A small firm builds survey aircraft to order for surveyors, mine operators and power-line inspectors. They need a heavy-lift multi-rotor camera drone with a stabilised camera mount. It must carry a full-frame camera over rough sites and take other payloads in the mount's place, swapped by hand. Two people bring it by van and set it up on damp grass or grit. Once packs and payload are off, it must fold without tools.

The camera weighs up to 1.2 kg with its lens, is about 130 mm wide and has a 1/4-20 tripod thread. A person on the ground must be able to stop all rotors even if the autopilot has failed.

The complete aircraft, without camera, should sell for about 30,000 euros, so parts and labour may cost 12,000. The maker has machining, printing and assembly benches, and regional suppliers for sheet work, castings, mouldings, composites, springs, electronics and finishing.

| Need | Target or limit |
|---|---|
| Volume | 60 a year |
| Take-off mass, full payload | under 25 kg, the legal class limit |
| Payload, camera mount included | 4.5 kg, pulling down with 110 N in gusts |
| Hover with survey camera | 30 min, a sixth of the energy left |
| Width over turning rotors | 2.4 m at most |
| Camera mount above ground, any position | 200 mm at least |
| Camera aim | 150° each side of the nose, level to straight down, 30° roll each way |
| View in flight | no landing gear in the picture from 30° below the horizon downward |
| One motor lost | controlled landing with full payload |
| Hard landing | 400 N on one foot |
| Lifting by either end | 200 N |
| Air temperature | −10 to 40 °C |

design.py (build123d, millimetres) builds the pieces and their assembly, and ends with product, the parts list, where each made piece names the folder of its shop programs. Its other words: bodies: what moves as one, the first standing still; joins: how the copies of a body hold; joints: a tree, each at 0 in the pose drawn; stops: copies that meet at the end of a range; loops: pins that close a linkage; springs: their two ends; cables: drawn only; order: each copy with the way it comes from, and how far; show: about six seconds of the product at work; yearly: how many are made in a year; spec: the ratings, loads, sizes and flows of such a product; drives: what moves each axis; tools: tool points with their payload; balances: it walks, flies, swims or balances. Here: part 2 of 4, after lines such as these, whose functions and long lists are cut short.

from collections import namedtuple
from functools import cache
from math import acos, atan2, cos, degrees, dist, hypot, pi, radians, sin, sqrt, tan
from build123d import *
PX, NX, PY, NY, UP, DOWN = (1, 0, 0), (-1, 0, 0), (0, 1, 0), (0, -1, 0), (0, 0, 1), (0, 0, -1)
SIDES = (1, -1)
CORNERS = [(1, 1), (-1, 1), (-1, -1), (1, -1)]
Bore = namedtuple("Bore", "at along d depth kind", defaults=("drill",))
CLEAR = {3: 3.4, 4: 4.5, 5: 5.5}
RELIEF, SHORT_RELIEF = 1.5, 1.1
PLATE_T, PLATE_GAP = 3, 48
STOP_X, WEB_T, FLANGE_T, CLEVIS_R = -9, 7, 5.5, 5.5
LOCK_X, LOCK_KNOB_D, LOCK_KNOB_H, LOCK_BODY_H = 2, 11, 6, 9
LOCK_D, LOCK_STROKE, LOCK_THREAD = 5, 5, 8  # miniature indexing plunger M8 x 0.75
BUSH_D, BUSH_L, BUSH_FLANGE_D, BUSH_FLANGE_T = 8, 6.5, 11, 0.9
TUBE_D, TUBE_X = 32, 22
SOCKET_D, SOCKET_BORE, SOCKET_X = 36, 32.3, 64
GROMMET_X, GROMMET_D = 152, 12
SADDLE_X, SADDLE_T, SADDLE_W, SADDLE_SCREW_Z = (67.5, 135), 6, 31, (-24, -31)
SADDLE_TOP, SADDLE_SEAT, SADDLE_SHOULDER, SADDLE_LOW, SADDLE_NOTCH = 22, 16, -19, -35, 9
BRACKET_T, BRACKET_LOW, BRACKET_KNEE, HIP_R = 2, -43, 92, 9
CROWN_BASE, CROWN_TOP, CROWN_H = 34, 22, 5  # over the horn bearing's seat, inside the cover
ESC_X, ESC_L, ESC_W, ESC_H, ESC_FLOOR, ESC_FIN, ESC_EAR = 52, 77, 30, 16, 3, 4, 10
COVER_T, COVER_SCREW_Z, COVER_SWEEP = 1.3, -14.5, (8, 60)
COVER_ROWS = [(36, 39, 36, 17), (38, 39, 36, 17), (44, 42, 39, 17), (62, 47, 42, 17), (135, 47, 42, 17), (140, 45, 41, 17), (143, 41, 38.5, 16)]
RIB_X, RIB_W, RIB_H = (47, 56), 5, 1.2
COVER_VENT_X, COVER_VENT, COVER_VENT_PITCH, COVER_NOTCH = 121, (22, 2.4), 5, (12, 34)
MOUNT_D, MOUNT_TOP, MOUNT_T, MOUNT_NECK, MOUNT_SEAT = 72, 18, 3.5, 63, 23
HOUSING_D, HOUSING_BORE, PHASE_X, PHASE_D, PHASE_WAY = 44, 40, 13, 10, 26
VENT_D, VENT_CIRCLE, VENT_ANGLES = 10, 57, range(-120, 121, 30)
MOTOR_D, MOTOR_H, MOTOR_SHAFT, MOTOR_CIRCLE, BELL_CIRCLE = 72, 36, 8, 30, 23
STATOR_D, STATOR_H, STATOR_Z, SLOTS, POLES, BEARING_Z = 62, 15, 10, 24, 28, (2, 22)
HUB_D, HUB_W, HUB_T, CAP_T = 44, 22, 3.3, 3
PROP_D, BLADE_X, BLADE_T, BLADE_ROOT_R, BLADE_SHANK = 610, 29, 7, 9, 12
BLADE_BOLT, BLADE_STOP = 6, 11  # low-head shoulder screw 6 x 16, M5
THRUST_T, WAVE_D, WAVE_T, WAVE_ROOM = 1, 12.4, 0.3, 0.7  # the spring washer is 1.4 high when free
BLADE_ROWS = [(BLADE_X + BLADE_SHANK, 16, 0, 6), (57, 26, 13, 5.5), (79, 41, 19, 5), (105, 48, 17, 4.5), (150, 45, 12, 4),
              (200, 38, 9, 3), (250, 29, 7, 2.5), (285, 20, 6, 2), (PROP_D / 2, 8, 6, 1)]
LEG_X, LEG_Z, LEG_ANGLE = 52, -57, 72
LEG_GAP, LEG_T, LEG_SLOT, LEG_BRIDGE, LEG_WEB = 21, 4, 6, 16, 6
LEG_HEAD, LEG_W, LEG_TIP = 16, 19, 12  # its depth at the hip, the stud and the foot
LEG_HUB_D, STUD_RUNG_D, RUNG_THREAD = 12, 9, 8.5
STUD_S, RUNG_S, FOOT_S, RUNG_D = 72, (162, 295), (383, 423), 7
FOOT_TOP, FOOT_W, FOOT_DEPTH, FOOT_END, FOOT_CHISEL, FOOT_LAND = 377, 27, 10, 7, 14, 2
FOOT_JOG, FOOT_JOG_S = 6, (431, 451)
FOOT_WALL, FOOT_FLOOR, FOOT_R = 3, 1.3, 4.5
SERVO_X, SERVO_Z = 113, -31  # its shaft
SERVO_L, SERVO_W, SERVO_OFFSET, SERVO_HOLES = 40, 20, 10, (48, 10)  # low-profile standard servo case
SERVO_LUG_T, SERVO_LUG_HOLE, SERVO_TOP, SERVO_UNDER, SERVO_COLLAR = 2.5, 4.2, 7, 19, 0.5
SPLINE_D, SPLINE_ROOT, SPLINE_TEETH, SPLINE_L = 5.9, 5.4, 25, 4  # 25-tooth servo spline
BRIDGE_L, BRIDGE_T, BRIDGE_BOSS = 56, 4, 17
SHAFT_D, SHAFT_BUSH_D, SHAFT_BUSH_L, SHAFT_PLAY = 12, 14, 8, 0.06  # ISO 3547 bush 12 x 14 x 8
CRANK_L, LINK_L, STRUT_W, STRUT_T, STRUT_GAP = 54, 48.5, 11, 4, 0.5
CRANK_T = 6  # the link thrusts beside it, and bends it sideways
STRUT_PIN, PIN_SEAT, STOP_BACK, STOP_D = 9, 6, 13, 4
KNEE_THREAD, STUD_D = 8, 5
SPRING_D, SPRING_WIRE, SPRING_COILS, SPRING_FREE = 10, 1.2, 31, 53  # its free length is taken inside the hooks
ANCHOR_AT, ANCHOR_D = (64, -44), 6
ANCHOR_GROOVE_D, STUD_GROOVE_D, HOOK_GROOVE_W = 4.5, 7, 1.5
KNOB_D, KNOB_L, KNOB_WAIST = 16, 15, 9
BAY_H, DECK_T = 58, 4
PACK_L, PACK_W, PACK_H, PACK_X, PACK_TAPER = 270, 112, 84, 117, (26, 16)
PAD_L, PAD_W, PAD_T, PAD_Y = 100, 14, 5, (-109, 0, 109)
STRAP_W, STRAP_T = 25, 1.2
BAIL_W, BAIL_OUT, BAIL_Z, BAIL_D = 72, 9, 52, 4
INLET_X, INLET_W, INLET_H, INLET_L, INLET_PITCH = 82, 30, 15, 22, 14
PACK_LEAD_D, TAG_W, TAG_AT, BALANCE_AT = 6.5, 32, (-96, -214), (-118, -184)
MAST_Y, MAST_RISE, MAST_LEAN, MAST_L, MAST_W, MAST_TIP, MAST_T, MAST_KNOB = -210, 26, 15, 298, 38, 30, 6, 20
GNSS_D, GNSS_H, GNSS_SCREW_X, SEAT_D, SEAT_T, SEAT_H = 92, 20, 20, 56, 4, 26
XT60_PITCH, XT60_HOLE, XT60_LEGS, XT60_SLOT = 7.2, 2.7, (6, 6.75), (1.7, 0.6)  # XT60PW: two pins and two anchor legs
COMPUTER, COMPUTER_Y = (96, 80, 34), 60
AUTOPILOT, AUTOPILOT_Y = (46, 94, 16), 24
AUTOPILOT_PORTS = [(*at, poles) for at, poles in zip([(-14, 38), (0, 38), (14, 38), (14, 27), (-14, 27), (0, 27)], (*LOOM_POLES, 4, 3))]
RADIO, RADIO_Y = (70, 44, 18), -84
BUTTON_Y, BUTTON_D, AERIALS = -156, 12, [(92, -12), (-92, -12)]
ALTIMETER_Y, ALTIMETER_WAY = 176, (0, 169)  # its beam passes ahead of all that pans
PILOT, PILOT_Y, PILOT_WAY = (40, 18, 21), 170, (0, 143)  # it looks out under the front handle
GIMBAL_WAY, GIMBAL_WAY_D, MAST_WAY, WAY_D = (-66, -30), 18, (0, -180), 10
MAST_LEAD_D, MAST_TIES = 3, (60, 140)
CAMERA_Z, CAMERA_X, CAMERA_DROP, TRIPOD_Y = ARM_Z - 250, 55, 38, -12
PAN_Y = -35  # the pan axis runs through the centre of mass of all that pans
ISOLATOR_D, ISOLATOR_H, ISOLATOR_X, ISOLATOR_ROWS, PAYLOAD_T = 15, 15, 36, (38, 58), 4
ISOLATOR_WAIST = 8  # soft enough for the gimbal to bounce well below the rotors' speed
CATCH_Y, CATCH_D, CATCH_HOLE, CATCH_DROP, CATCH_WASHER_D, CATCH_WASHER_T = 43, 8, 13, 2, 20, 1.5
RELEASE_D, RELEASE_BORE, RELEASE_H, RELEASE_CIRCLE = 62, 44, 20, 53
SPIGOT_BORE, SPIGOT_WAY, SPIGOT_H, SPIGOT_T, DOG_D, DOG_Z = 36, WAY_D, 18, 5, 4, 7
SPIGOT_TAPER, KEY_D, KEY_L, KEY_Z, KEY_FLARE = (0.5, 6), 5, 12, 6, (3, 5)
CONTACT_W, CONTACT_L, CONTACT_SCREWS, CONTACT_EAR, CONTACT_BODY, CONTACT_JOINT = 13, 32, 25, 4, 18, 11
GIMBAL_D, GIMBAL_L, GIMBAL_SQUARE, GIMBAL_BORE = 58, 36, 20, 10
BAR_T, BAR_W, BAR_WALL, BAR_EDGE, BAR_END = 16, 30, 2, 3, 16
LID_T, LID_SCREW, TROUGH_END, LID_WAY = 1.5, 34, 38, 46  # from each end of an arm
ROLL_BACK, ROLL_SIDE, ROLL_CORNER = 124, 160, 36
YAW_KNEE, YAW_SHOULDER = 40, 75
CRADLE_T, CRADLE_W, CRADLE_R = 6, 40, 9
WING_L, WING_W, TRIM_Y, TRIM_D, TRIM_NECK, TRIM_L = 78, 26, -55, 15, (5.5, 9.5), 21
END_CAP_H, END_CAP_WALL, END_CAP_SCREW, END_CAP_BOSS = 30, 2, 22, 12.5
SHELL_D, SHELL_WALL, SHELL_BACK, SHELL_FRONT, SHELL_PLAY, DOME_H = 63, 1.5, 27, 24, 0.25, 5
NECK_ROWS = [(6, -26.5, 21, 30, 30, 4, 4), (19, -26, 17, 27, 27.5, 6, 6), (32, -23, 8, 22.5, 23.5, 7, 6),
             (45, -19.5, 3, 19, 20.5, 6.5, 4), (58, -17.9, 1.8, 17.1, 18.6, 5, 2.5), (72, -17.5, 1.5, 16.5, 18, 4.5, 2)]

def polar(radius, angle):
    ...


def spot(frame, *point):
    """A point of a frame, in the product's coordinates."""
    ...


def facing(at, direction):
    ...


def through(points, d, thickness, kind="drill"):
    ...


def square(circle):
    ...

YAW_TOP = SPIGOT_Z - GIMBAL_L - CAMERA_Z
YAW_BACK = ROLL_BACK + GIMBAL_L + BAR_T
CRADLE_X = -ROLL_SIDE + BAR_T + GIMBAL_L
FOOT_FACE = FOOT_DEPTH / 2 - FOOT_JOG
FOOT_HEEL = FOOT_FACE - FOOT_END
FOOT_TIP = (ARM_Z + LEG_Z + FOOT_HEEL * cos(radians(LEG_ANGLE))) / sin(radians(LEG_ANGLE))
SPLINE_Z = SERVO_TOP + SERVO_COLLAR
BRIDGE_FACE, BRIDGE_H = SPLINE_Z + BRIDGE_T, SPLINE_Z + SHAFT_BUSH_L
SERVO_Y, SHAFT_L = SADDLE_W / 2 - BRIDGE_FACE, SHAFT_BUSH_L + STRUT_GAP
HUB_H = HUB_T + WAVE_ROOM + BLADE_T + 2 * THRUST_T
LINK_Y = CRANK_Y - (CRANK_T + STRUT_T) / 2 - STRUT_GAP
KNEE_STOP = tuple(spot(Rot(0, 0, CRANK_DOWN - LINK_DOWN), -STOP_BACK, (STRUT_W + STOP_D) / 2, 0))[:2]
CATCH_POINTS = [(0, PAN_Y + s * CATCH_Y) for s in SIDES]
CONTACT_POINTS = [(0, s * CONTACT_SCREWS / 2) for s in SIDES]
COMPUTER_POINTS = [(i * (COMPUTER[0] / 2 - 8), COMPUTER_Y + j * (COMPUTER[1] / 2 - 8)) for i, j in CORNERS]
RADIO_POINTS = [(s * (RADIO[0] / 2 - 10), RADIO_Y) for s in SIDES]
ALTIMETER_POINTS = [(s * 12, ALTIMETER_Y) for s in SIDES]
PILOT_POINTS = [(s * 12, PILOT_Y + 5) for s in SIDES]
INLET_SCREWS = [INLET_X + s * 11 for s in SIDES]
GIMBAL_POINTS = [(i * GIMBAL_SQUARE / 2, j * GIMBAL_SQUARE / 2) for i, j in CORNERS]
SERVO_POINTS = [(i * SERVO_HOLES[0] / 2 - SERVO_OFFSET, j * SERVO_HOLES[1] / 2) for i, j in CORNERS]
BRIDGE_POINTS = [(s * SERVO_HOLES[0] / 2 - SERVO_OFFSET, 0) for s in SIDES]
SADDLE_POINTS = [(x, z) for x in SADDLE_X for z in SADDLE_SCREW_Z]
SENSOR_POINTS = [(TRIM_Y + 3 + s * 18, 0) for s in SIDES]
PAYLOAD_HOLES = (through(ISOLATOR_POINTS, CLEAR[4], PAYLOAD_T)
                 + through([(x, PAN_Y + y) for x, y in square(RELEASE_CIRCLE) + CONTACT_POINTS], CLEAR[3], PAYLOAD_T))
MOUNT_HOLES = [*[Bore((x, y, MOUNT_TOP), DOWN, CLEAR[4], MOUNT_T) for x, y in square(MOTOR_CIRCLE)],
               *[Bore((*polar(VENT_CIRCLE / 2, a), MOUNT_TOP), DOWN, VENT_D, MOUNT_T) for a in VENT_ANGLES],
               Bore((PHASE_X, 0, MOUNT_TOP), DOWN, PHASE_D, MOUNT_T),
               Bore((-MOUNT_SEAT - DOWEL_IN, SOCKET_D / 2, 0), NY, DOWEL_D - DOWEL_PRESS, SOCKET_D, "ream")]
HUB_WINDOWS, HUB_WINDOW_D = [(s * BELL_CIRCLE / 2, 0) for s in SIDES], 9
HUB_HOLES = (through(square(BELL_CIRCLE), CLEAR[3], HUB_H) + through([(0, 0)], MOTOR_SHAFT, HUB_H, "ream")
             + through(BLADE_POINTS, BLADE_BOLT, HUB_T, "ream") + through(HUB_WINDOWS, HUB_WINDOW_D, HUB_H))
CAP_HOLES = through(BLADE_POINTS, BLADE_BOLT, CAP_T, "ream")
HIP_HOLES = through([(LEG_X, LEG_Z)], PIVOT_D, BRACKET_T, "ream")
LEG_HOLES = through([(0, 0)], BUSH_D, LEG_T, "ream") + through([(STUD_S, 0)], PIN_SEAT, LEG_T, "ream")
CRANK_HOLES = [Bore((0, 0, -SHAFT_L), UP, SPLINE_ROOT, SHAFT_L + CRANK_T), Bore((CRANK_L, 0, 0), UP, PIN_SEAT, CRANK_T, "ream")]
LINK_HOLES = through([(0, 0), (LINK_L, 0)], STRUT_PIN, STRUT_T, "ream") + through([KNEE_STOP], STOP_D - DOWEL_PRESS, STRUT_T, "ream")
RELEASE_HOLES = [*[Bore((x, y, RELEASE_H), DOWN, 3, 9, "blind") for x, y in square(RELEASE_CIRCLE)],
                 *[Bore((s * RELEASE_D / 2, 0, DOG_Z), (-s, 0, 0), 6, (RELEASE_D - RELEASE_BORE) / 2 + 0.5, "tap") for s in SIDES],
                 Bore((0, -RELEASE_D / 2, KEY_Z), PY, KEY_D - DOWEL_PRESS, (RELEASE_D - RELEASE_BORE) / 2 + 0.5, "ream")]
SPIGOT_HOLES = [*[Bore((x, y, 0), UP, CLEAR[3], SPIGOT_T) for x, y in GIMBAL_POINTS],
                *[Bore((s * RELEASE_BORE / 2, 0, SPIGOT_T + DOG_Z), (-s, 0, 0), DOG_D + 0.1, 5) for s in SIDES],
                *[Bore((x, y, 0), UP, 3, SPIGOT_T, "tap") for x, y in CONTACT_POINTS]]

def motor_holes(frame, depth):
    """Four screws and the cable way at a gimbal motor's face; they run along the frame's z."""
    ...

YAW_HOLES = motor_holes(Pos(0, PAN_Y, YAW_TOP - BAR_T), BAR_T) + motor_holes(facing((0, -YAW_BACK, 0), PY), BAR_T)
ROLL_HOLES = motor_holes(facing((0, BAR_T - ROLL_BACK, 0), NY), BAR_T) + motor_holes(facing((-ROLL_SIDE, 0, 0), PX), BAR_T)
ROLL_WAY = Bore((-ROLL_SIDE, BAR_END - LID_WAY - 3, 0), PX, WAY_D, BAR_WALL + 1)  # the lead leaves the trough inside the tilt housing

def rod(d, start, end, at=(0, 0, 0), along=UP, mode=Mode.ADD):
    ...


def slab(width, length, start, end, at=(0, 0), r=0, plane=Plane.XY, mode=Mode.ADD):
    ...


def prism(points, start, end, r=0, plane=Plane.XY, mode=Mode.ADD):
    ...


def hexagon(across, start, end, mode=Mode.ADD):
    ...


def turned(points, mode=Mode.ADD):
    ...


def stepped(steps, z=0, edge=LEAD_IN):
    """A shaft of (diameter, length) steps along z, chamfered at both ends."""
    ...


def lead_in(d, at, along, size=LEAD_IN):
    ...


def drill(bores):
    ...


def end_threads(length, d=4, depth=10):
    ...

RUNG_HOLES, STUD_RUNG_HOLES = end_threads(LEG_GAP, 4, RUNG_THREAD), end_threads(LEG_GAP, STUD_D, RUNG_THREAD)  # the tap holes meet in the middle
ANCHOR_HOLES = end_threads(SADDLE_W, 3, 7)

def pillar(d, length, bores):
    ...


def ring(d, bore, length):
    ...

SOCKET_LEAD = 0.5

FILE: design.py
def cover_row(x):
    """The cover's section at any place along it."""
    a, b = next(pair for pair in zip(COVER_ROWS, COVER_ROWS[1:]) if x <= pair[1][0])
    return [u + (v - u) * (x - a[0]) / (b[0] - a[0]) for u, v in zip(a, b)]


def cover_form(stations, low):
    """A body through the cover's sections at these places, each grown by so much."""
    with BuildPart() as form:
        for x, grow in sorted(stations):
            (_, width, top, r), skirt = cover_row(x), SOCKET_D / 2 + COVER_T + grow
            with BuildSketch(Plane.YZ.offset(x)) as section:
                side = [(skirt, low), (skirt, 0), (width / 2 + grow, top + grow)]
                Polygon(*side, *[(-y, z) for y, z in reversed(side)], align=None)
                fillet(section.vertices().group_by(Axis.Y)[-1], r + grow)
        loft(ruled=True)
    return form.part


COVER_HOLES = [Bore((x, s * (SOCKET_D / 2 + COVER_T), COVER_SCREW_Z), (0, -s, 0), CLEAR[3], COVER_T) for s in SIDES for x in SADDLE_X]


def make_arm_cover():
    """A rounded, twice ribbed shell over the speed controller and the saddles. Air enters with the leads at its open end, and leaves by the slots."""
    (first, *between, last), low = [row[0] for row in COVER_ROWS], SADDLE_SHOULDER + 0.3
    ribs = [station for x in RIB_X for s in SIDES for station in ((x + s * RIB_W / 2, 0), (x + s * (RIB_W / 2 - RIB_H), RIB_H))]
    with BuildPart() as cover:
        add(cover_form([(x, 0) for x in (first, *between, last)] + ribs, low))
        add(cover_form([(x, -COVER_T) for x in (first - 1, *between, last - COVER_T)], low - 1), mode=Mode.SUBTRACT)
        prism([(first - 1, low - 1), (COVER_SWEEP[1], low - 1), (first - 1, COVER_SWEEP[0])], -SOCKET_D, SOCKET_D, plane=Plane.XZ, mode=Mode.SUBTRACT)
        with BuildSketch(Plane.YZ.offset(last)):
            SlotCenterPoint((0, low), (0, 0), TUBE_D + 1)
            RectangleRounded(COVER_NOTCH[0], 2 * COVER_NOTCH[1], 3)
        extrude(amount=-2 * COVER_T, mode=Mode.SUBTRACT)
        with BuildSketch(), Locations((COVER_VENT_X, 0)), GridLocations(0, COVER_VENT_PITCH, 1, 3):
            SlotOverall(*COVER_VENT)
        extrude(amount=PLATE_GAP, mode=Mode.SUBTRACT)
        for x in SADDLE_X:
            rod(CLEAR[3], -SOCKET_D, SOCKET_D, (x, 0, COVER_SCREW_Z), PY, Mode.SUBTRACT)
    return cover.part


def make_motor_mount():
    half, under = SOCKET_D / 2, MOUNT_TOP - MOUNT_T
    corner = (-MOUNT_NECK, half)
    touch = polar(MOUNT_D / 2, degrees(atan2(corner[1], corner[0]) - acos(MOUNT_D / 2 / hypot(*corner))))
    with BuildPart() as mount:
        with BuildSketch(Plane.XY.offset(under)):
            with BuildLine():
                Polyline(touch, corner, (corner[0], -half), (touch[0], -touch[1]))
                ThreePointArc(touch, (MOUNT_D / 2, 0), (touch[0], -touch[1]))
            make_face()
        extrude(amount=MOUNT_T, dir=UP)
        with BuildSketch(Plane.XY.offset(-half)) as body:
            Circle(HOUSING_D / 2)
            Rectangle(MOUNT_NECK, SOCKET_D, align=(Align.MAX, Align.CENTER))
            fillet([v for v in body.vertices() if -MOUNT_SEAT < v.X < 0], 10)
        extrude(amount=half + MOUNT_TOP)
        with BuildSketch(Plane.YZ.offset(-MOUNT_NECK)):
            Rectangle(2 * SOCKET_D, SOCKET_D, align=(Align.CENTER, Align.MAX))
            Circle(half, mode=Mode.SUBTRACT)
        extrude(amount=MOUNT_NECK - MOUNT_SEAT, mode=Mode.SUBTRACT)
        rod(HOUSING_BORE, -half, under, mode=Mode.SUBTRACT)
        lead_in(HOUSING_BORE, (0, 0, -half), UP, SOCKET_LEAD)
        rod(SOCKET_BORE, MOUNT_SEAT, MOUNT_NECK, along=NX, mode=Mode.SUBTRACT)
        lead_in(SOCKET_BORE, (-MOUNT_NECK, 0, 0), PX, SOCKET_LEAD)
        drill(MOUNT_HOLES + [MOUNT_WAY])
    return mount.part


MOUNT_WAY = Bore((-MOUNT_SEAT, 0, 0), PX, PHASE_WAY - 2, 9)
HOUSING_CAP_T, HOUSING_CAP_L, DRAIN_D = 1.5, 6, 20
RING_BORE, RING_CORD, RING_SQUEEZE = 37, 1.5, 0.2  # O-ring 37 x 1.5


def make_housing_cap():
    """An O-ring's grip holds it, hot or cold; the ring is no seal, and the housing drains through the cap."""
    land = (HOUSING_BORE - 0.1, HOUSING_CAP_L / 3)
    groove = (HOUSING_BORE - 2 * RING_CORD * (1 - RING_SQUEEZE), HOUSING_CAP_L / 3)
    with BuildPart() as cap:
        stepped([(HOUSING_D, HOUSING_CAP_T), land, groove, land], -HOUSING_CAP_T, 0.5)
        rod(RING_BORE - 3, 0, HOUSING_CAP_L, mode=Mode.SUBTRACT)
        lead_in(RING_BORE - 3, (0, 0, HOUSING_CAP_L), DOWN)
        rod(DRAIN_D, -HOUSING_CAP_T, 0, mode=Mode.SUBTRACT)  # drain and finger hole
    return cap.part


def hub_plate(thickness):
    with BuildSketch() as outline:
        Circle(HUB_D / 2)
        SlotCenterToCenter(2 * BLADE_X, HUB_W)
        fillet([v for v in outline.vertices() if abs(v.X) < HUB_D / 2], 8)
    extrude(outline.sketch, thickness, dir=UP)


def make_blade_hub():
    """Each blade lies between two thrust washers, and a wave washer sets its friction; folded, its shank meets the boss."""
    with BuildPart() as hub:
        hub_plate(HUB_T)
        slab(2 * (BLADE_X - BLADE_STOP), HUB_W + 1, HUB_T, HUB_H)
        drill(HUB_HOLES)
    return hub.part


def make_hub_cap():
    with BuildPart() as cap:
        hub_plate(CAP_T)
        drill(through(square(BELL_CIRCLE), CLEAR[3], CAP_T) + through([(0, 0), *HUB_WINDOWS], HUB_WINDOW_D, CAP_T) + CAP_HOLES)
    return cap.part


def make_thrust_washer():
    return ring(2 * BLADE_ROOT_R, BLADE_BOLT + 0.2, THRUST_T)


def bracket(*crown):
    """Closes one side of the servo's room under the tube, and reaches down to the hip."""
    end = SADDLE_X[1] + 5
    prism([(LEG_X, SADDLE_SHOULDER - 1), (LEG_X - HIP_R, LEG_Z + 3), (LEG_X - HIP_R + 2, LEG_Z - HIP_R), (LEG_X + HIP_R - 2, LEG_Z - HIP_R),
           (BRACKET_KNEE, BRACKET_LOW), (end - 12, BRACKET_LOW), (end, SADDLE_LOW), (end, SADDLE_SHOULDER - 1),
           *[(SERVO_X + x, SADDLE_SHOULDER - 1 + rise) for x, rise in crown]], 0, BRACKET_T, 4)
    drill(through([*SADDLE_POINTS, ANCHOR_AT], CLEAR[3], BRACKET_T) + HIP_HOLES)


BEARING_SEAT = through([(SERVO_X, SERVO_Z)], BRIDGE_BOSS, BRACKET_T, "ream")


def make_bracket_plate():
    """The crown over the horn bearing's seat takes the strut's thrust."""
    with BuildPart() as plate:
        bracket((CROWN_BASE / 2, 0), (CROWN_TOP / 2, CROWN_H), (-CROWN_TOP / 2, CROWN_H), (-CROWN_BASE / 2, 0))
        drill(through([(SERVO_X + x, SERVO_Z) for x, _ in BRIDGE_POINTS], CLEAR[3], BRACKET_T) + BEARING_SEAT)
    return plate.part


def make_far_bracket_plate():
    with BuildPart() as plate:
        bracket()
    return plate.part


def make_leg_side():
    """Deepest at the stud, where it is bent most; the long slots are parted by a web."""
    stations = (STUD_S, *RUNG_S, FOOT_S[0])
    with BuildPart() as side:
        with BuildSketch():
            edge = [(0, -LEG_HEAD / 2), (STUD_S, -LEG_W / 2), (FOOT_S[1], -LEG_TIP / 2)]
            with BuildLine():
                for s in SIDES:
                    Polyline(*[(x, s * y) for x, y in edge])
                CenterArc((0, 0), LEG_HEAD / 2, 90, 180)
                CenterArc((FOOT_S[1], 0), LEG_TIP / 2, -90, 180)
            make_face()
            for a, b in zip(stations, stations[1:]):
                pitch = (b - a - LEG_BRIDGE + LEG_WEB) / 2
                with Locations(((a + b) / 2, 0)), GridLocations(pitch, 0, 2, 1):
                    SlotOverall(pitch - LEG_WEB, LEG_SLOT, mode=Mode.SUBTRACT)
        extrude(amount=LEG_T, dir=UP)
        drill(LEG_HOLES + through([(s, 0) for s in (*RUNG_S, *FOOT_S)], CLEAR[4], LEG_T))
    return side.part


LEG_HUB_HOLES = through([(0, 0)], BUSH_D, LEG_GAP, "ream")


def make_leg_hub():
    """A flanged bush is pressed through each leg side into it."""
    return pillar(LEG_HUB_D, LEG_GAP, LEG_HUB_HOLES)


def make_leg_rung():
    return pillar(RUNG_D, LEG_GAP, RUNG_HOLES)


def hook_pillar(d, groove_d, length, bores):
    """A hook of the knee spring lies in the groove round its middle."""
    land = (d, (length - HOOK_GROOVE_W) / 2)
    with BuildPart() as piece:
        stepped([land, (groove_d, HOOK_GROOVE_W), land])
        drill(bores)
    return piece.part


def make_stud_rung():
    return hook_pillar(STUD_RUNG_D, STUD_GROOVE_D, LEG_GAP, STUD_RUNG_HOLES)


def make_bracket_spacer():
    return hook_pillar(ANCHOR_D, ANCHOR_GROOVE_D, SADDLE_W, ANCHOR_HOLES)


FOOT_HOLES = [Bore((s, LEG_GAP / 2, 0), NY, RUNG_D + 0.1, LEG_GAP) for s in FOOT_S]


def make_foot():
    """A slim blade that steps inward below the leg and ends in a chisel edge; it is hollow on the side toward the aircraft."""
    half, (upper, lower), chisel, boss = FOOT_DEPTH / 2, FOOT_JOG_S, FOOT_TIP - FOOT_CHISEL, RUNG_D / 2 + FOOT_WALL
    with BuildPart() as foot:
        prism([(FOOT_TOP, half), (FOOT_TOP, -half), (upper - 4, -half), (lower - 4, -half - FOOT_JOG), (FOOT_TIP, FOOT_HEEL),
               (FOOT_TIP, FOOT_HEEL + FOOT_LAND), (chisel, FOOT_FACE), (lower, FOOT_FACE), (upper, half)], -FOOT_W / 2, FOOT_W / 2, plane=Plane.XZ)
        for s in SIDES:
            slab(upper - FOOT_TOP, FOOT_W - LEG_GAP, -FOOT_DEPTH, half, ((upper + FOOT_TOP) / 2, s * FOOT_W / 2), mode=Mode.SUBTRACT)
        for a, b, width, face in ((FOOT_S[0] + boss, FOOT_S[1] - boss, LEG_GAP, half), (upper + FOOT_WALL, chisel, FOOT_W, FOOT_FACE)):
            slab(b - a, width - 2 * FOOT_WALL, -2 * FOOT_DEPTH, face - FOOT_FLOOR, ((a + b) / 2, 0), FOOT_R, mode=Mode.SUBTRACT)
        drill(FOOT_HOLES)
    return foot.part


BRIDGE_HOLES = through(SERVO_POINTS + BRIDGE_POINTS, 3, BRIDGE_FACE, "tap") + [Bore((0, 0, BRIDGE_H), DOWN, SHAFT_BUSH_D, SHAFT_BUSH_L, "ream")]


def make_horn_bearing():
    """Carries the servo on its two posts and the crank's journal in its boss, so that landing loads pass by the servo."""
    with BuildPart() as bridge:
        slab(BRIDGE_L, SERVO_W, 0, BRIDGE_FACE, (-SERVO_OFFSET, 0), 3)
        slab(SERVO_L + 1, SERVO_W, 0, SPLINE_Z, (-SERVO_OFFSET, 0), mode=Mode.SUBTRACT)
        rod(BRIDGE_BOSS - SHAFT_PLAY, BRIDGE_FACE, BRIDGE_H)
        chamfer(bridge.edges().group_by(Axis.Z)[-1], SOCKET_LEAD)
        rod(SHAFT_BUSH_D, 0, BRIDGE_FACE, (-2 * SERVO_OFFSET, 0, 0), mode=Mode.SUBTRACT)
        drill(BRIDGE_HOLES)
    return bridge.part


def spline(play=0):
    return [polar(((SPLINE_ROOT if i % 2 else SPLINE_D) - play) / 2, 180 * i / SPLINE_TEETH) for i in range(2 * SPLINE_TEETH)]


def make_crank():
    """Its journal runs in the horn bearing, and is splined onto the servo's shaft."""
    with BuildPart() as crank:
        with BuildSketch() as outline:
            Circle(BRIDGE_BOSS / 2)
            with Locations((CRANK_L / 2, 0)):
                SlotCenterToCenter(CRANK_L, STRUT_W)
            fillet([v for v in outline.vertices() if 0 < v.X < CRANK_L / 2], 12)
        extrude(amount=CRANK_T)
        rod(SHAFT_D - SHAFT_PLAY, -SHAFT_L, 0)
        chamfer(crank.edges().group_by(Axis.Z)[0], SOCKET_LEAD)
        prism(spline(), -SHAFT_L, CRANK_T, mode=Mode.SUBTRACT)
        drill(CRANK_HOLES[1:])
    return crank.part


def make_link():
    """Its tail carries the pin that meets the crank when the knee is past centre."""
    with BuildPart() as link:
        with BuildSketch():
            with Locations((LINK_L / 2, 0)):
                Rectangle(LINK_L, STRUT_W)
            with Locations((0, 0), (LINK_L, 0)):
                Circle(STRUT_PIN / 2 + 3)
            SlotCenterPoint((KNEE_STOP[0] / 2, KNEE_STOP[1] / 2), KNEE_STOP, STOP_D + 5)
        extrude(amount=STRUT_T)
        drill(LINK_HOLES)
    return link.part


JOURNAL_D, END_PLAY = STRUT_PIN - 0.05, 0.2
KNEE_JOURNAL, STUD_JOURNAL = STRUT_T + STRUT_GAP + END_PLAY, LINK_Y + STRUT_T / 2 - LEG_GAP / 2 - LEG_T + END_PLAY
PIN_HEAD_D, PIN_HEAD_T, PIN_FLATS, STUD_THREAD = 13, 2, 11, 6
KNOB_HOLES = [Bore((0, 0, 0), UP, 4, KNOB_L, "tap")]


def strut_pin(d, threaded, relief, plate, journal):
    """A shoulder screw with a low head and two flats; z = 0 lies on the plate that it is seated in."""
    with BuildPart() as pin:
        stepped([(d, threaded), (d - 1, relief), (PIN_SEAT - 0.03, plate - relief), (JOURNAL_D, journal), (PIN_HEAD_D, PIN_HEAD_T)], -threaded - plate, 0.5)
        for s in SIDES:
            slab(4, 2 * PIN_HEAD_D, journal, journal + PIN_HEAD_T, (s * (PIN_FLATS / 2 + 2), 0), mode=Mode.SUBTRACT)
    return pin.part


def make_knee_pin():
    return strut_pin(4, KNEE_THREAD, SHORT_RELIEF, CRANK_T, KNEE_JOURNAL)


def make_link_stud():
    return strut_pin(STUD_D, STUD_THREAD, RELIEF, LEG_T, STUD_JOURNAL)


def make_knob():
    """The nut of the mast and of each knee pin. With the power off, a hand pulls the knee over centre by it and folds the leg."""
    with BuildPart() as knob:
        stepped([(KNOB_D - 4, 3), (KNOB_WAIST, 5), (KNOB_D, KNOB_L - 8)], edge=0.8)
        drill(KNOB_HOLES)
    return knob.part


SPRING_POSTS = [Vector(ANCHOR_AT[0], 0, ANCHOR_AT[1]), spot(Pos(LEG_X, 0, LEG_Z) * Rot(0, LEG_ANGLE, 0), STUD_S, 0, 0)]
SPRING_WAY = (SPRING_POSTS[1] - SPRING_POSTS[0]).normalized()
SPRING_L = (SPRING_POSTS[1] - SPRING_POSTS[0]).length - (ANCHOR_D + STUD_RUNG_D) / 2


def make_knee_spring():
    """Lies between the leg's sides and pulls the leg outward against its strut, which keeps the knee on its stop."""
    return ring(SPRING_D, SPRING_D - 2 * SPRING_WIRE, SPRING_L)


# ---- Payload mount and gimbal
def make_payload_plate():
    rim = ISOLATOR_D / 2 + 1
    with BuildPart() as plate:
        slab(2 * (ISOLATOR_X + rim), 2 * (ISOLATOR_ROWS[1] + rim), 0, PAYLOAD_T, (0, PAN_Y), rim)
        for at in [(0, PAN_Y), *CATCH_POINTS]:
            rod(CATCH_HOLE, 0, PAYLOAD_T, (*at, 0), mode=Mode.SUBTRACT)
        for i, j in CORNERS:
            slab(16, 26, 0, PAYLOAD_T, (i * (ISOLATOR_X / 2 + 2), PAN_Y + j * (CATCH_Y + 2)), 6, mode=Mode.SUBTRACT)
        drill(PAYLOAD_HOLES)
    return plate.part


CATCH_L = ISOLATOR_H + PAYLOAD_T + CATCH_DROP
CATCH_HOLES = end_threads(CATCH_L, depth=8.5)


def make_catch_post():
    """Hangs through the payload plate without touching it. Its washer limits the isolators' stretch, and holds the payload if they tear."""
    return pillar(CATCH_D, CATCH_L, CATCH_HOLES)

def make_release_socket():
    with BuildPart() as socket:
        stepped([(RELEASE_D, RELEASE_H)], edge=0.5)
        rod(RELEASE_BORE, 0, RELEASE_H, mode=Mode.SUBTRACT)
        lead_in(RELEASE_BORE, (0, 0, 0), UP, 1)
        drill(RELEASE_HOLES)
    return socket.part


def make_gimbal_spigot(slotted=True):
    """Its tapered nose enters at a tilt, and its one flared slot finds the socket's key, which lines the dogs up with their holes."""
    rim, r, top, slot = GIMBAL_D / 2, RELEASE_BORE / 2 - 0.04, SPIGOT_T + SPIGOT_H, KEY_D / 2 + 0.05
    nose, (flare, deep) = r - SPIGOT_TAPER[0], KEY_FLARE
    with BuildPart() as spigot:
        turned([(0, 0), (rim - 1, 0), (rim, 1), (rim, SPIGOT_T), (r, SPIGOT_T), (r, top - SPIGOT_TAPER[1]), (nose, top - 1), (nose - 1, top), (0, top)])
        rod(SPIGOT_BORE, SPIGOT_T, top, mode=Mode.SUBTRACT)
        lead_in(SPIGOT_BORE, (0, 0, top), DOWN, SOCKET_LEAD)
        rod(SPIGOT_WAY, 0, SPIGOT_T, mode=Mode.SUBTRACT)
        if slotted:
            with BuildSketch(Plane.XZ):
                SlotCenterPoint((0, top), (0, SPIGOT_T + KEY_Z - 0.5), 2 * slot)
                Polygon((-slot, top - deep), (slot, top - deep), (slot + flare, top), (-slot - flare, top), align=None)
            extrude(amount=rim, dir=NY, mode=Mode.SUBTRACT)
            drill(SPIGOT_HOLES)
    return spigot.part


RELEASE_THREAD, RELEASE_HEAD = 17, 7


def make_release_screw():
    """Its dog enters the spigot, and its shoulder clamps it."""
    with BuildPart() as screw:
        stepped([(DOG_D, 4), (6, RELEASE_THREAD), (4.6, 2), (KNOB_D, RELEASE_HEAD)], -4, 0.6)
    return screw.part


def from_ends(line, distance):
    """The two points that lie so far in from a bent line's ends."""
    return [Vector(line[end]) + (Vector(line[near]) - Vector(line[end])).normalized() * distance for end, near in ((0, 1), (-1, -2))]


def band(line, width, trim, end_r):
    """A strip along a bent centre line."""
    first, last = from_ends(line, trim)
    points = [first, *map(Vector, line[1:-1]), last]
    normals = [(b - a).normalized().cross(Vector(UP)) for a, b in zip(points, points[1:])]
    mitres = [(a + b) / (1 + a.dot(b)) for a, b in zip(normals[:1] + normals, normals + normals[-1:])]
    edges = [[p + m * s * width / 2 for p, m in zip(points, mitres)] for s in SIDES]
    with BuildSketch() as outline:
        Polygon(*edges[0], *edges[1][::-1], align=None)
        for corners, r in (([edge[i] for edge in edges for i in (0, -1)], end_r), ([p for edge in edges for p in edge[1:-1]], BAR_T)):
            fillet([outline.vertices().sort_by_distance(p)[0] for p in corners], r)
    return outline.sketch


def lid_threads(line, plane, ends):
    return [Bore(tuple(plane.from_local_coords(p + (0, 0, BAR_W / 2))), tuple(-plane.z_dir), 3, 8, "blind") for p in from_ends(line, LID_SCREW)[:ends]]


def cranked_bar(line, plane):
    """A round-backed bar that is solid at its ends, with a cable trough between them."""
    with BuildPart() as bar:
        extrude(plane * band(line, BAR_T, 0, BAR_EDGE + 0.5), BAR_W / 2, dir=plane.z_dir, both=True)
        fillet(bar.faces().sort_by(Axis((0, 0, 0), plane.z_dir))[0].edges(), BAR_EDGE)
        extrude(plane.offset(BAR_WALL - BAR_W / 2) * band(line, BAR_T - 2 * BAR_WALL, TROUGH_END, 5.2), BAR_W, dir=plane.z_dir, mode=Mode.SUBTRACT)
    return bar.part


def bar_lid(line, ends):
    """Bonded over the trough, it closes the arm to a box that is stiff in torsion. Each end that lies open has a screw and a way for the lead."""
    with BuildPart() as lid:
        extrude(band(line, BAR_T, LID_SCREW - 5, 1), LID_T, dir=UP)
        for distance, d in ((LID_SCREW, CLEAR[3]), (LID_WAY, WAY_D)):
            drill(through([(p.X, p.Y) for p in from_ends(line, distance)[:ends]], d, LID_T))
    return lid.part


YAW_LINE = [(PAN_Y + BAR_END, YAW_TOP - BAR_T / 2), (-YAW_SHOULDER, YAW_TOP - BAR_T / 2), (BAR_T / 2 - YAW_BACK, YAW_KNEE), (BAR_T / 2 - YAW_BACK, -BAR_END)]
ROLL_LINE = [(BAR_T / 2 - ROLL_BACK, BAR_END), (BAR_T / 2 - ROLL_BACK, ROLL_CORNER + 4 - ROLL_SIDE),
             (ROLL_CORNER + 4 - ROLL_BACK, BAR_T / 2 - ROLL_SIDE), (BAR_END, BAR_T / 2 - ROLL_SIDE)]
# Each arm's centre line, the plane that it lies in with the lid on top, and how many of the lid's ends lie open
BARS = [(YAW_LINE, Plane.YZ, 2), (ROLL_LINE, Plane.YX, 1)]
YAW_THREADS, ROLL_THREADS = (lid_threads(*bar) for bar in BARS)


def make_yaw_arm():
    with BuildPart() as arm:
        add(cranked_bar(*BARS[0][:2]))
        drill(YAW_HOLES + YAW_THREADS)
    return arm.part


def make_roll_arm():
    with BuildPart() as arm:
        add(cranked_bar(*BARS[1][:2]))
        drill([*ROLL_HOLES, *ROLL_THREADS, ROLL_WAY])
    return arm.part


def make_yaw_lid():
    return bar_lid(YAW_LINE, len(YAW_THREADS))


def make_roll_lid():
    return bar_lid(ROLL_LINE, len(ROLL_THREADS))


CRADLE_END, CRADLE_SLOT, TRIPOD_SLOT = CAMERA_X + 22, (-10, 84, 14), (24, 6.6)


def make_cradle():
    """A bent shelf; the camera slides in its slot to balance the roll axis. The wing behind the motor carries the controller."""
    floor = -CAMERA_DROP - CRADLE_T
    with BuildPart() as cradle:
        with BuildSketch(Plane.XZ):
            with BuildLine():
                outer = FilletPolyline((CRADLE_X, 0), (CRADLE_X, floor), (CRADLE_END, floor), radius=CRADLE_R + CRADLE_T)
                inner = FilletPolyline((CRADLE_X + CRADLE_T, 0), (CRADLE_X + CRADLE_T, -CAMERA_DROP), (CRADLE_END, -CAMERA_DROP), radius=CRADLE_R)
                Line(outer @ 0, inner @ 0)
                Line(outer @ 1, inner @ 1)
            make_face()
        extrude(amount=CRADLE_W / 2, both=True)
        rod(CRADLE_W, CRADLE_X, CRADLE_X + CRADLE_T, along=PX)
        slab(WING_L, WING_W, CRADLE_X, CRADLE_X + CRADLE_T, (-WING_L / 2, 0), CRADLE_T, Plane.YZ)
        with BuildSketch(Plane.XY.offset(floor)):
            with Locations((CRADLE_SLOT[0], 0)):
                SlotOverall(*CRADLE_SLOT[1:])
            with Locations((CAMERA_X, TRIPOD_Y)):
                SlotOverall(*TRIPOD_SLOT)  # 1/4-20 tripod screw
        extrude(amount=CRADLE_T, mode=Mode.SUBTRACT)
        drill(CRADLE_HOLES)
    return cradle.part


TRIM_HOLES = [Bore((CRADLE_X, TRIM_Y, 0), PX, 3, CRADLE_T, "tap"), Bore((CRADLE_X + CRADLE_T / 2, CRADLE_W / 2, -4), NY, 3, 7, "blind")]
CRADLE_HOLES = (motor_holes(facing((CRADLE_X + CRADLE_T, 0, 0), NX), CRADLE_T) + TRIM_HOLES
                + [Bore((CRADLE_X, y, z), PX, CLEAR[3], CRADLE_T) for y, z in SENSOR_POINTS])
TRIM_STUD = CRADLE_T - 0.5


def make_trim_weight():
    """Two of them trim the tilt axis: one or the other comes off when a filter is fitted or the lens is changed."""
    with BuildPart() as weight:
        stepped([(3, TRIM_STUD - SHORT_RELIEF), (2.3, SHORT_RELIEF), TRIM_NECK, (TRIM_D, TRIM_L - TRIM_NECK[1])], -TRIM_STUD, 0.5)
    return weight.part


def neck_form(rows, wall=0):
    with BuildPart() as form:
        for x, outer, inner, top, bottom, *radii in rows:
            with BuildSketch(Plane.YZ.offset(x)) as section:
                with Locations(((bottom - top) / 2, (outer + inner) / 2)):
                    Rectangle(top + bottom - 2 * wall, inner - outer - 2 * wall)
                for end, r in zip((0, -1), radii):
                    fillet(section.vertices().group_by(Axis.X)[end], r - wall)
        loft()
    return form.part


def make_tilt_housing():
    """A drum round the tilt motor that flows into a sleeve on the roll arm; z = 0 lies on the motor's back, and x runs along the arm."""
    bore, high, low = SHELL_D - 2 * SHELL_WALL, BAR_W / 2 + SHELL_PLAY, BAR_W / 2 + LID_T + SHELL_PLAY
    with BuildPart() as housing:
        add(neck_form(NECK_ROWS))
        rod(SHELL_D, -SHELL_BACK, SHELL_FRONT)
        add(neck_form(NECK_ROWS[:4], END_CAP_WALL), mode=Mode.SUBTRACT)
        rod(bore, -SHELL_BACK, SHELL_FRONT, mode=Mode.SUBTRACT)
        with BuildSketch(Plane.YZ) as sleeve:
            with Locations(((low - high) / 2, -BAR_T / 2)):
                Rectangle(high + low, BAR_T + 2 * SHELL_PLAY)
            fillet(sleeve.vertices().group_by(Axis.X)[0], BAR_EDGE)
        extrude(amount=NECK_ROWS[-1][0] + 1, mode=Mode.SUBTRACT)
        with BuildSketch():
            for s in SIDES:
                SlotCenterPoint((0, s * SHELL_D / 2), (0, s * END_CAP_SCREW), 8)
            Circle((bore + SHELL_WALL) / 2, mode=Mode.INTERSECT)
            with GridLocations(0, 2 * END_CAP_SCREW, 1, 2):
                Circle(CLEAR[3] / 2, mode=Mode.SUBTRACT)
        extrude(amount=-SHELL_BACK)
    return housing.part


def make_tilt_dome():
    """Closes the housing over the motor's screws and the lead's loop."""
    r = SHELL_D / 2
    with BuildPart() as dome:
        with BuildSketch(Plane.XZ):
            with BuildLine():
                Polyline((r - 2 * DOME_H, -DOME_H), (0, -DOME_H), (0, 0), (r, 0), (r, -1))
                TangentArc((r - 2 * DOME_H, -DOME_H), (r, -1), tangent=(1, 0))
            make_face()
        revolve(axis=Axis.Z)
        for s in SIDES:
            at = (0, s * END_CAP_SCREW, 0)
            rod(CLEAR[3], -DOME_H, 0, at, mode=Mode.SUBTRACT)
            rod(6.6, -DOME_H, SHELL_BACK - END_CAP_H, at, mode=Mode.SUBTRACT)
    return dome.part


def make_end_cap():
    """Covers the roll motor's back, the arm's end and the cable's loop; z = 0 lies on the motor."""
    with BuildPart() as cap:
        rod(GIMBAL_D, -END_CAP_H, 0)
        chamfer(cap.edges().group_by(Axis.Z)[0], 2)
        rod(GIMBAL_D - 2 * END_CAP_WALL, END_CAP_WALL - END_CAP_H, 0, mode=Mode.SUBTRACT)
        slab(GIMBAL_D / 2, BAR_W + 2 * LID_T + 1, -BAR_T - 8, 0, (GIMBAL_D / 2, 0), mode=Mode.SUBTRACT)
        for s in SIDES:
            at = (0, s * END_CAP_SCREW, 0)
            rod(END_CAP_BOSS, END_CAP_WALL - END_CAP_H, 0, at)
            rod(CLEAR[3], -END_CAP_H, 0, at, mode=Mode.SUBTRACT)
    return cap.part


# ---- Bought units
MOTOR_THREADS = [Bore((x, y, 0), UP, 4, 7) for x, y in square(MOTOR_CIRCLE)]
BELL_THREADS = [Bore((x, y, MOTOR_H), DOWN, 3, 7) for x, y in square(BELL_CIRCLE)]
RING_Z = (STATOR_Z - 3, STATOR_Z + STATOR_H + 3)


def make_motor_base():
    with BuildPart() as base:
        turned([(8, 0), (MOTOR_D / 2 - 2, 0), (MOTOR_D / 2, 2), (MOTOR_D / 2, 6), (MOTOR_D / 2 - 2, 6), (MOTOR_D / 2 - 3, 3), (20, 3), (19, 7),
                (10, 7), (10, BEARING_Z[1] + 5), (8, BEARING_Z[1] + 5), (8, BEARING_Z[1]), (7, BEARING_Z[1]), (7, BEARING_Z[0] + 5), (8, BEARING_Z[0] + 5)])
        drill(MOTOR_THREADS + through([polar(VENT_CIRCLE / 2, a) for a in VENT_ANGLES], 7, 3))
        rod(PHASE_D, 0, 4, (PHASE_X, 0, 0), mode=Mode.SUBTRACT)
    return base.part


def make_motor_stator():
    with BuildPart() as stator:
        with BuildSketch(Plane.XY.offset(STATOR_Z)):
            Circle(20)
            with PolarLocations(STATOR_D / 2 - 0.8, SLOTS):
                Rectangle(1.2, 6.4)
            Circle(10, mode=Mode.SUBTRACT)
        extrude(amount=STATOR_H)
        with BuildSketch(Plane.XY.offset(STATOR_Z - 2.5)), PolarLocations(24.7, SLOTS):
            Rectangle(10.4, 4.6)
        extrude(amount=STATOR_H + 5)
    return stator.part


def make_motor_bearing():
    with BuildPart() as bearing:
        rod(16, 0, 5)
        rod(MOTOR_SHAFT, 0, 5, mode=Mode.SUBTRACT)
    return bearing.part


def make_magnet_ring():
    with BuildPart() as rotor:
        rod(MOTOR_D, *RING_Z)
        rod(MOTOR_D - 4, *RING_Z, mode=Mode.SUBTRACT)
        with BuildSketch(Plane.XY.offset(STATOR_Z)), PolarLocations(STATOR_D / 2 + 2, POLES):
            Rectangle(3, 5.6)
        extrude(amount=STATOR_H)
    return rotor.part


def make_motor_bell():
    rim, shaft = MOTOR_D / 2, MOTOR_SHAFT / 2 - 0.02
    with BuildPart() as bell:
        turned([(0, 0.8), (5.2, 0.8), (5.2, BEARING_Z[0] - 0.05), (shaft, BEARING_Z[0] - 0.05), (shaft, BEARING_Z[1] + 5.05), (5.2, BEARING_Z[1] + 5.05),
                (5.2, MOTOR_H - 7), (15, MOTOR_H - 7), (17, MOTOR_H - 5), (rim - 4, MOTOR_H - 5), (rim - 2, RING_Z[1]), (rim, RING_Z[1]), (rim, RING_Z[1] + 3),
                (rim - 3, MOTOR_H - 2), (17, MOTOR_H - 2), (16, MOTOR_H), (shaft, MOTOR_H), (shaft, MOTOR_H + 7.5), (shaft - 0.5, MOTOR_H + 8), (0, MOTOR_H + 8)])
        for a in range(0, 360, 60):
            prism([polar(20, a + 12), polar(32, a + 8), polar(32, a + 30), polar(32, a + 52), polar(20, a + 48)], RING_Z[1], MOTOR_H, 2.5, mode=Mode.SUBTRACT)
        drill(BELL_THREADS)
    return bell.part


def aerofoil(radius, chord, twist, thick):
    """A cambered section, its leading edge toward +Y."""
    frame = Pos(radius - BLADE_X, 0, 0) * Rot(twist, 0, 0)
    nose, camber = (0.4, 0.04) if twist else (0.5, 0)

    def point(u, side):
        half = 5 * thick * (0.2969 * sqrt(u) - 0.126 * u - 0.3516 * u**2 + 0.2843 * u**3 - 0.1036 * u**4) + 0.2 * u  # NACA four-digit
        return spot(frame, 0, chord * (nose - u), 4 * camber * chord * u * (1 - u) + side * half)

    stations = [(1 - cos(pi * i / 6)) / 2 for i in range(7)]
    points = [point(u, 1) for u in stations[:0:-1]] + [point(u, -1) for u in stations]
    return Face(Wire([Edge.make_spline(points, parameters=list(range(13))), Edge.make_line(points[-1], points[0])]))


@cache
def make_anticlockwise_blade():
    with BuildPart() as blade:
        loft([aerofoil(*row) for row in BLADE_ROWS])
        slab(BLADE_SHANK, 2 * BLADE_ROOT_R, -BLADE_T / 2, BLADE_T / 2, (BLADE_SHANK / 2, 0))
        rod(2 * BLADE_ROOT_R, -BLADE_T / 2, BLADE_T / 2)
        rod(BLADE_BOLT + 0.03, -BLADE_T, BLADE_T, mode=Mode.SUBTRACT)
    return blade.part


def make_clockwise_blade():
    return mirror(make_anticlockwise_blade(), Plane.XZ)


def make_speed_controller():
    with BuildPart() as esc:
        slab(ESC_L, ESC_W, 0, ESC_H - ESC_FIN, (ESC_X + ESC_L / 2, 0), 3)
        slab(2 * ESC_EAR, SADDLE_SEAT, 0, ESC_FLOOR, (ESC_X + ESC_L, 0), 3)
        for y in (-11, -8, -5, 5, 8, 11):
            slab(ESC_L - 12, 1.2, ESC_H - ESC_FIN, ESC_H, (ESC_X + ESC_L / 2 + 3, y))
        for x in SADDLE_X:
            rod(CLEAR[3], 0, ESC_FLOOR, (x, 0, 0), mode=Mode.SUBTRACT)
        rod(6.5, ESC_FLOOR, ESC_H, (SADDLE_X[0], 0, 0), mode=Mode.SUBTRACT)
    return esc.part


SERVO_LUGS = [Bore((x, y, -SERVO_LUG_T), UP, SERVO_LUG_HOLE, SERVO_LUG_T) for x, y in SERVO_POINTS]
SHAFT_THREAD = [Bore((0, 0, SPLINE_Z + SPLINE_L), DOWN, 3, 8)]


def make_servo_case():
    with BuildPart() as case:
        slab(SERVO_L, SERVO_W, -SERVO_UNDER, SERVO_TOP, (-SERVO_OFFSET, 0), 2)
        slab(SERVO_HOLES[0] + 7, SERVO_W - 1, -SERVO_LUG_T, 0, (-SERVO_OFFSET, 0), 2)
        turned([(0, -6), (5, -6), (5, -2), (3, -2), (3, SERVO_TOP), (0, SERVO_TOP)], Mode.SUBTRACT)
        drill(SERVO_LUGS)
    return case.part


def make_servo_shaft():
    with BuildPart() as shaft:
        stepped([(9.9, 3.9), (SPLINE_D, SERVO_TOP + 2.15), (8, SERVO_COLLAR - 0.1)], -5.95, 0.1)
        prism(spline(0.02), SPLINE_Z, SPLINE_Z + SPLINE_L)
        drill(SHAFT_THREAD)
    return shaft.part


def make_plunger_body():
    with BuildPart() as body:
        rod(LOCK_THREAD, -FLANGE_T, LOCK_BODY_H)
        hexagon(10, 0, 3)
        rod(LOCK_D, -FLANGE_T, LOCK_BODY_H, mode=Mode.SUBTRACT)
        rod(6.4, 1, 3 + LOCK_STROKE, mode=Mode.SUBTRACT)
    return body.part


def make_plunger_pin():
    reach = FLANGE_T + LOCK_STROKE
    with BuildPart() as pin:
        stepped([(LOCK_D - 0.04, reach + 1), (6.2, 2), (LOCK_D - 0.04, LOCK_BODY_H - 3), (LOCK_KNOB_D, LOCK_KNOB_H)], -reach, 0.8)
    return pin.part


def make_grommet():
    with BuildPart() as grommet:
        rod(TUBE_D + 3, -10, 10, along=PX)
        rod(TUBE_D, -10, 10, along=PX, mode=Mode.SUBTRACT)
        rod(GROMMET_D + 4, 0, TUBE_D, mode=Mode.INTERSECT)
        rod(GROMMET_D, TUBE_D / 2 - 3, TUBE_D / 2 + 2)
        rod(GROMMET_D - 2.5, 0, TUBE_D, mode=Mode.SUBTRACT)
    return grommet.part


def sleeve_grommet(length, d=WAY_D):
    with BuildPart() as grommet:
        stepped([(d + 0.2, length), (d + 3, 1)], -length)
        rod(d - 2, -length, 1, mode=Mode.SUBTRACT)
    return grommet.part


def make_mast_tie():
    with BuildPart() as tie:
        slab(MAST_T + 2, MAST_W + MAST_LEAD_D + 2, 0, 2.5, (0, MAST_LEAD_D / 2), 1)
        slab(4.5, 4, -1, 3.5, (0, -MAST_W / 2 - 2), 0.5)
        slab(MAST_T, MAST_W + MAST_LEAD_D, 0, 2.5, (0, MAST_LEAD_D / 2), mode=Mode.SUBTRACT)
    return tie.part


def make_pack():
    end = PACK_L / 2
    with BuildPart() as pack:
        prism([(-end, 0), (end, 0), (end, PACK_H), (PACK_TAPER[0] - end, PACK_H), (-end, PACK_H - PACK_TAPER[1])], -PACK_W / 2, PACK_W / 2, plane=Plane.YZ)
        fillet(pack.edges(), 3)
        with BuildLine(Plane.XY.offset(BAIL_Z)) as bail:
            FilletPolyline((-BAIL_W / 2, -end), (-BAIL_W / 2, -end - BAIL_OUT), (BAIL_W / 2, -end - BAIL_OUT), (BAIL_W / 2, -end), radius=BAIL_D + 1)
        with BuildSketch(Plane((-BAIL_W / 2, -end, BAIL_Z), z_dir=NY)):
            Circle(BAIL_D / 2)
        sweep(path=bail.line)
    return pack.part


def make_strap():
    """Round the pack and its tray; z = 0 is the pack's underside."""
    low = -PAD_T - DECK_T
    with BuildPart() as strap:
        with BuildSketch(Plane.XZ) as band:
            with Locations((0, (PACK_H + low) / 2)):
                Rectangle(PACK_W, PACK_H - low)
            fillet(band.vertices().group_by(Axis.Y)[-1], 3)
            inside = band.face()
            offset(amount=STRAP_T)
            add(inside, mode=Mode.SUBTRACT)
        extrude(amount=STRAP_W / 2, both=True)
    return strap.part


def make_buckle():
    with BuildPart() as buckle:
        slab(14, STRAP_W + 7, 0, 2.5, r=3.5)
        slab(8, STRAP_W + 1, 0, 2.5, r=1, mode=Mode.SUBTRACT)
    return buckle.part


def keyed(width, height, start, end, mode=Mode.ADD):
    """A plug's section along x, with two corners cut so that it enters one way only."""
    w, h, cut = width / 2, height / 2, height / 3
    prism([(-w, -h), (w - cut, -h), (w, cut - h), (w, h - cut), (w - cut, h), (-w, h)], start, end, plane=Plane.YZ, mode=mode)


INLET_THREADS = [Bore((0, x - INLET_X, INLET_H / 2), DOWN, 3, 6) for x in INLET_SCREWS]
PLUG_L, XT60_H, XT60_L, XT60_PLUG = 20, 8.4, 13, 10


def make_pack_inlet():
    with BuildPart() as inlet:
        slab(INLET_W, INLET_H, -8, INLET_L - 8, r=1.5, plane=Plane.YZ)
        keyed(INLET_W - 4, INLET_H - 4, 4, INLET_L, Mode.SUBTRACT)
        drill(INLET_THREADS)
    return inlet.part


def make_pack_plug():
    with BuildPart() as plug:
        keyed(INLET_W - 4, INLET_H - 4, 4, INLET_L - 8)
        keyed(INLET_W - 2, INLET_H - 2, INLET_L - 8, INLET_L - 8 + PLUG_L)
    return plug.part


def make_lead_tag():
    with BuildPart() as tag:
        slab(TAG_W, TAG_W, PACK_LEAD_D / 2, PACK_LEAD_D / 2 + 1, r=3)
    return tag.part


def make_balance_plug():
    with BuildPart() as plug:
        keyed(20, 7, -9, 9)
        rod(4, -9, 0, along=PX, mode=Mode.SUBTRACT)
    return plug.part


def make_arm_socket():
    with BuildPart() as socket:
        slab(16, XT60_H, -3, XT60_L, plane=Plane.YZ)
        keyed(14, XT60_H - 2, 5, XT60_L, Mode.SUBTRACT)
        for s in SIDES:
            rod(XT60_HOLE - 0.2, -XT60_H / 2 - 3, 0, (0, s * XT60_PITCH / 2, 0))
            slab(XT60_SLOT[0] - 0.5, XT60_SLOT[1] - 0.2, -XT60_H / 2 - 3, -XT60_H / 2, (XT60_LEGS[0], s * XT60_LEGS[1]))
    return socket.part


def make_arm_plug():
    with BuildPart() as plug:
        keyed(14, XT60_H - 2, 5, XT60_L)
        keyed(15.6, XT60_H - 0.4, XT60_L, XT60_L + XT60_PLUG)
    return plug.part


PHASE_PLUG, PHASE_PLUG_D, PHASE_PITCH, PHASE_Z = (-82, -60), 6, 6.5, -5.5  # its two ends, from the motor's axis


def make_phase_plug():
    """One to a phase, so that each passes the mount's hole and the tube's grommet on its lead."""
    with BuildPart() as plug:
        rod(PHASE_PLUG_D, *PHASE_PLUG, along=PX)
        chamfer(plug.edges().filter_by(GeomType.CIRCLE), 1)
    return plug.part


CONTACT_NOSE = (CONTACT_W - 4, CONTACT_BODY - 4)
CONTACT_THREADS = [Bore((x, y, RELEASE_H), DOWN, 3, CONTACT_EAR + 1) for x, y in CONTACT_POINTS]


def make_gimbal_plug():
    """Stands on the spigot's floor, and mates by itself in the last 4 mm, when spigot and key already guide it."""
    with BuildPart() as plug:
        slab(CONTACT_W, CONTACT_L, 0, CONTACT_EAR, r=4)
        slab(CONTACT_W, CONTACT_BODY, 0, CONTACT_JOINT, r=1)
        slab(*CONTACT_NOSE, 0, CONTACT_JOINT + 4, r=1)
        chamfer(plug.edges().group_by(Axis.Z)[-1], 0.6)
        rod(WAY_D + 4, 0, 2, mode=Mode.SUBTRACT)
        drill(through(CONTACT_POINTS, CLEAR[3], CONTACT_EAR))
    return plug.part


def make_gimbal_receptacle():
    with BuildPart() as receptacle:
        slab(CONTACT_W, CONTACT_L, RELEASE_H - CONTACT_EAR - 1, RELEASE_H, r=4)
        slab(CONTACT_W, CONTACT_BODY, CONTACT_JOINT + 0.3, RELEASE_H, r=1)
        slab(*(size + 0.3 for size in CONTACT_NOSE), 0, CONTACT_JOINT + 4.3, r=1, mode=Mode.SUBTRACT)
        drill(CONTACT_THREADS)
    return receptacle.part


def foot_threads(points, depth=7):
    return [Bore((x, y, 0), UP, 3, depth) for x, y in points]


def make_computer():
    width, length, height = COMPUTER
    with BuildPart() as computer:
        slab(width, length, 0, height - 10, (0, COMPUTER_Y), 5)
        for x in range(-40, 41, 8):
            slab(2, length - 8, height - 10, height, (x, COMPUTER_Y))
        drill(foot_threads(COMPUTER_POINTS))
    return computer.part


def make_autopilot():
    width, length, height = AUTOPILOT
    with BuildPart() as autopilot:
        slab(width, length, 0, height, r=5)
        slab(38, 38, height, height + 20, r=3)
        for x, y, poles in AUTOPILOT_PORTS:
            for s in SIDES:
                slab(1.25 * poles + 3.25, 4.5, height - 5, height, (x, s * y), mode=Mode.SUBTRACT)
    return autopilot.part


def make_radio():
    width, length, height = RADIO
    with BuildPart() as radio:
        slab(width, length, 0, height - 4, (0, RADIO_Y), 4)
        for x in range(-28, 29, 8):
            slab(2, length - 6, height - 4, height, (x, RADIO_Y))
        drill(foot_threads(RADIO_POINTS))
    return radio.part


def make_aerial():
    with BuildPart() as aerial:
        stepped([(9, 52), (12, 14), (6.35, 8)], -66, 0.5)  # SMA bulkhead, 1/4-36
    return aerial.part


def make_aerial_nut():
    with BuildPart() as nut:
        hexagon(8, 0, 2.5)
        rod(6.35, 0, 2.5, mode=Mode.SUBTRACT)
    return nut.part


ALTIMETER_THREADS = [Bore((x, y, 0), DOWN, 3, 7) for x, y in ALTIMETER_POINTS]


def make_altimeter():
    with BuildPart() as altimeter:
        slab(34, 22, -16, 0, (0, ALTIMETER_Y), 3)
        for s in SIDES:
            rod(13, -22, -16, (s * 8, ALTIMETER_Y, 0))
            rod(10, -22, -20, (s * 8, ALTIMETER_Y, 0), mode=Mode.SUBTRACT)
        drill(ALTIMETER_THREADS)
    return altimeter.part


PILOT_CAMERA_THREADS = [Bore((x, y, 0), DOWN, 3, 7) for x, y in PILOT_POINTS]


def make_pilot_camera():
    width, length, height = PILOT
    front = (0, PILOT_Y + length, -height / 2)
    with BuildPart() as camera:
        slab(width, height, -PILOT_Y - length, -PILOT_Y, (0, -height / 2), 4, Plane.XZ)
        rod(17, 0, 9, front, PY)
        rod(12, 7, 9, front, PY, Mode.SUBTRACT)
        drill(PILOT_CAMERA_THREADS)
    return camera.part


GNSS_THREADS = foot_threads([(s * GNSS_SCREW_X, 0) for s in SIDES], 8)
LAMP_X, LAMP_D, LAMP_H = GNSS_D / 2 - 8, 10, 4


def make_gnss_antenna():
    with BuildPart() as puck:
        rod(GNSS_D, 0, GNSS_H)
        fillet(puck.edges().group_by(Axis.Z)[-1], 6)
        for s in SIDES:
            rod(LAMP_D, GNSS_H - LAMP_H, GNSS_H, (s * LAMP_X, 0, 0), mode=Mode.SUBTRACT)
        drill(GNSS_THREADS)
    return puck.part


def make_status_lamp():
    with BuildPart() as lamp:
        rod(LAMP_D, 0, LAMP_H + 0.5)
        fillet(lamp.edges().group_by(Axis.Z)[-1], 2)
    return lamp.part


def make_arming_button():
    with BuildPart() as button:
        stepped([(9, 6), (BUTTON_D, 10), (15, 2), (9, 1.5)], -16)
    return button.part


def make_button_nut():
    with BuildPart() as nut:
        hexagon(14, 0, 2.5)
        rod(BUTTON_D, 0, 2.5, mode=Mode.SUBTRACT)
    return nut.part


ISOLATOR_THREADS = [Bore((0, 0, 0), UP, 4, 5), Bore((0, 0, ISOLATOR_H), DOWN, 4, 5)]


def make_isolator():
    r = ISOLATOR_D / 2
    with BuildPart() as isolator:
        turned([(0, 0), (r, 0), (r, 2), (ISOLATOR_WAIST / 2, ISOLATOR_H / 2), (r, ISOLATOR_H - 2), (r, ISOLATOR_H), (0, ISOLATOR_H)])
        drill(ISOLATOR_THREADS)
    return isolator.part


GIMBAL_STATOR_THREADS = foot_threads(GIMBAL_POINTS + [(0, s * END_CAP_SCREW) for s in SIDES], 10)
GIMBAL_ROTOR_THREADS = [Bore((x, y, GIMBAL_L), DOWN, 3, 10) for x, y in GIMBAL_POINTS]


def make_gimbal_stator():
    r = GIMBAL_D / 2
    with BuildPart() as stator:
        turned([(9, 0), (r - 1, 0), (r, 1), (r, 12), (r - 4, 12), (r - 4, 24), (7.5, 24), (7.5, 4), (9, 4)])
        drill(GIMBAL_STATOR_THREADS)
    return stator.part
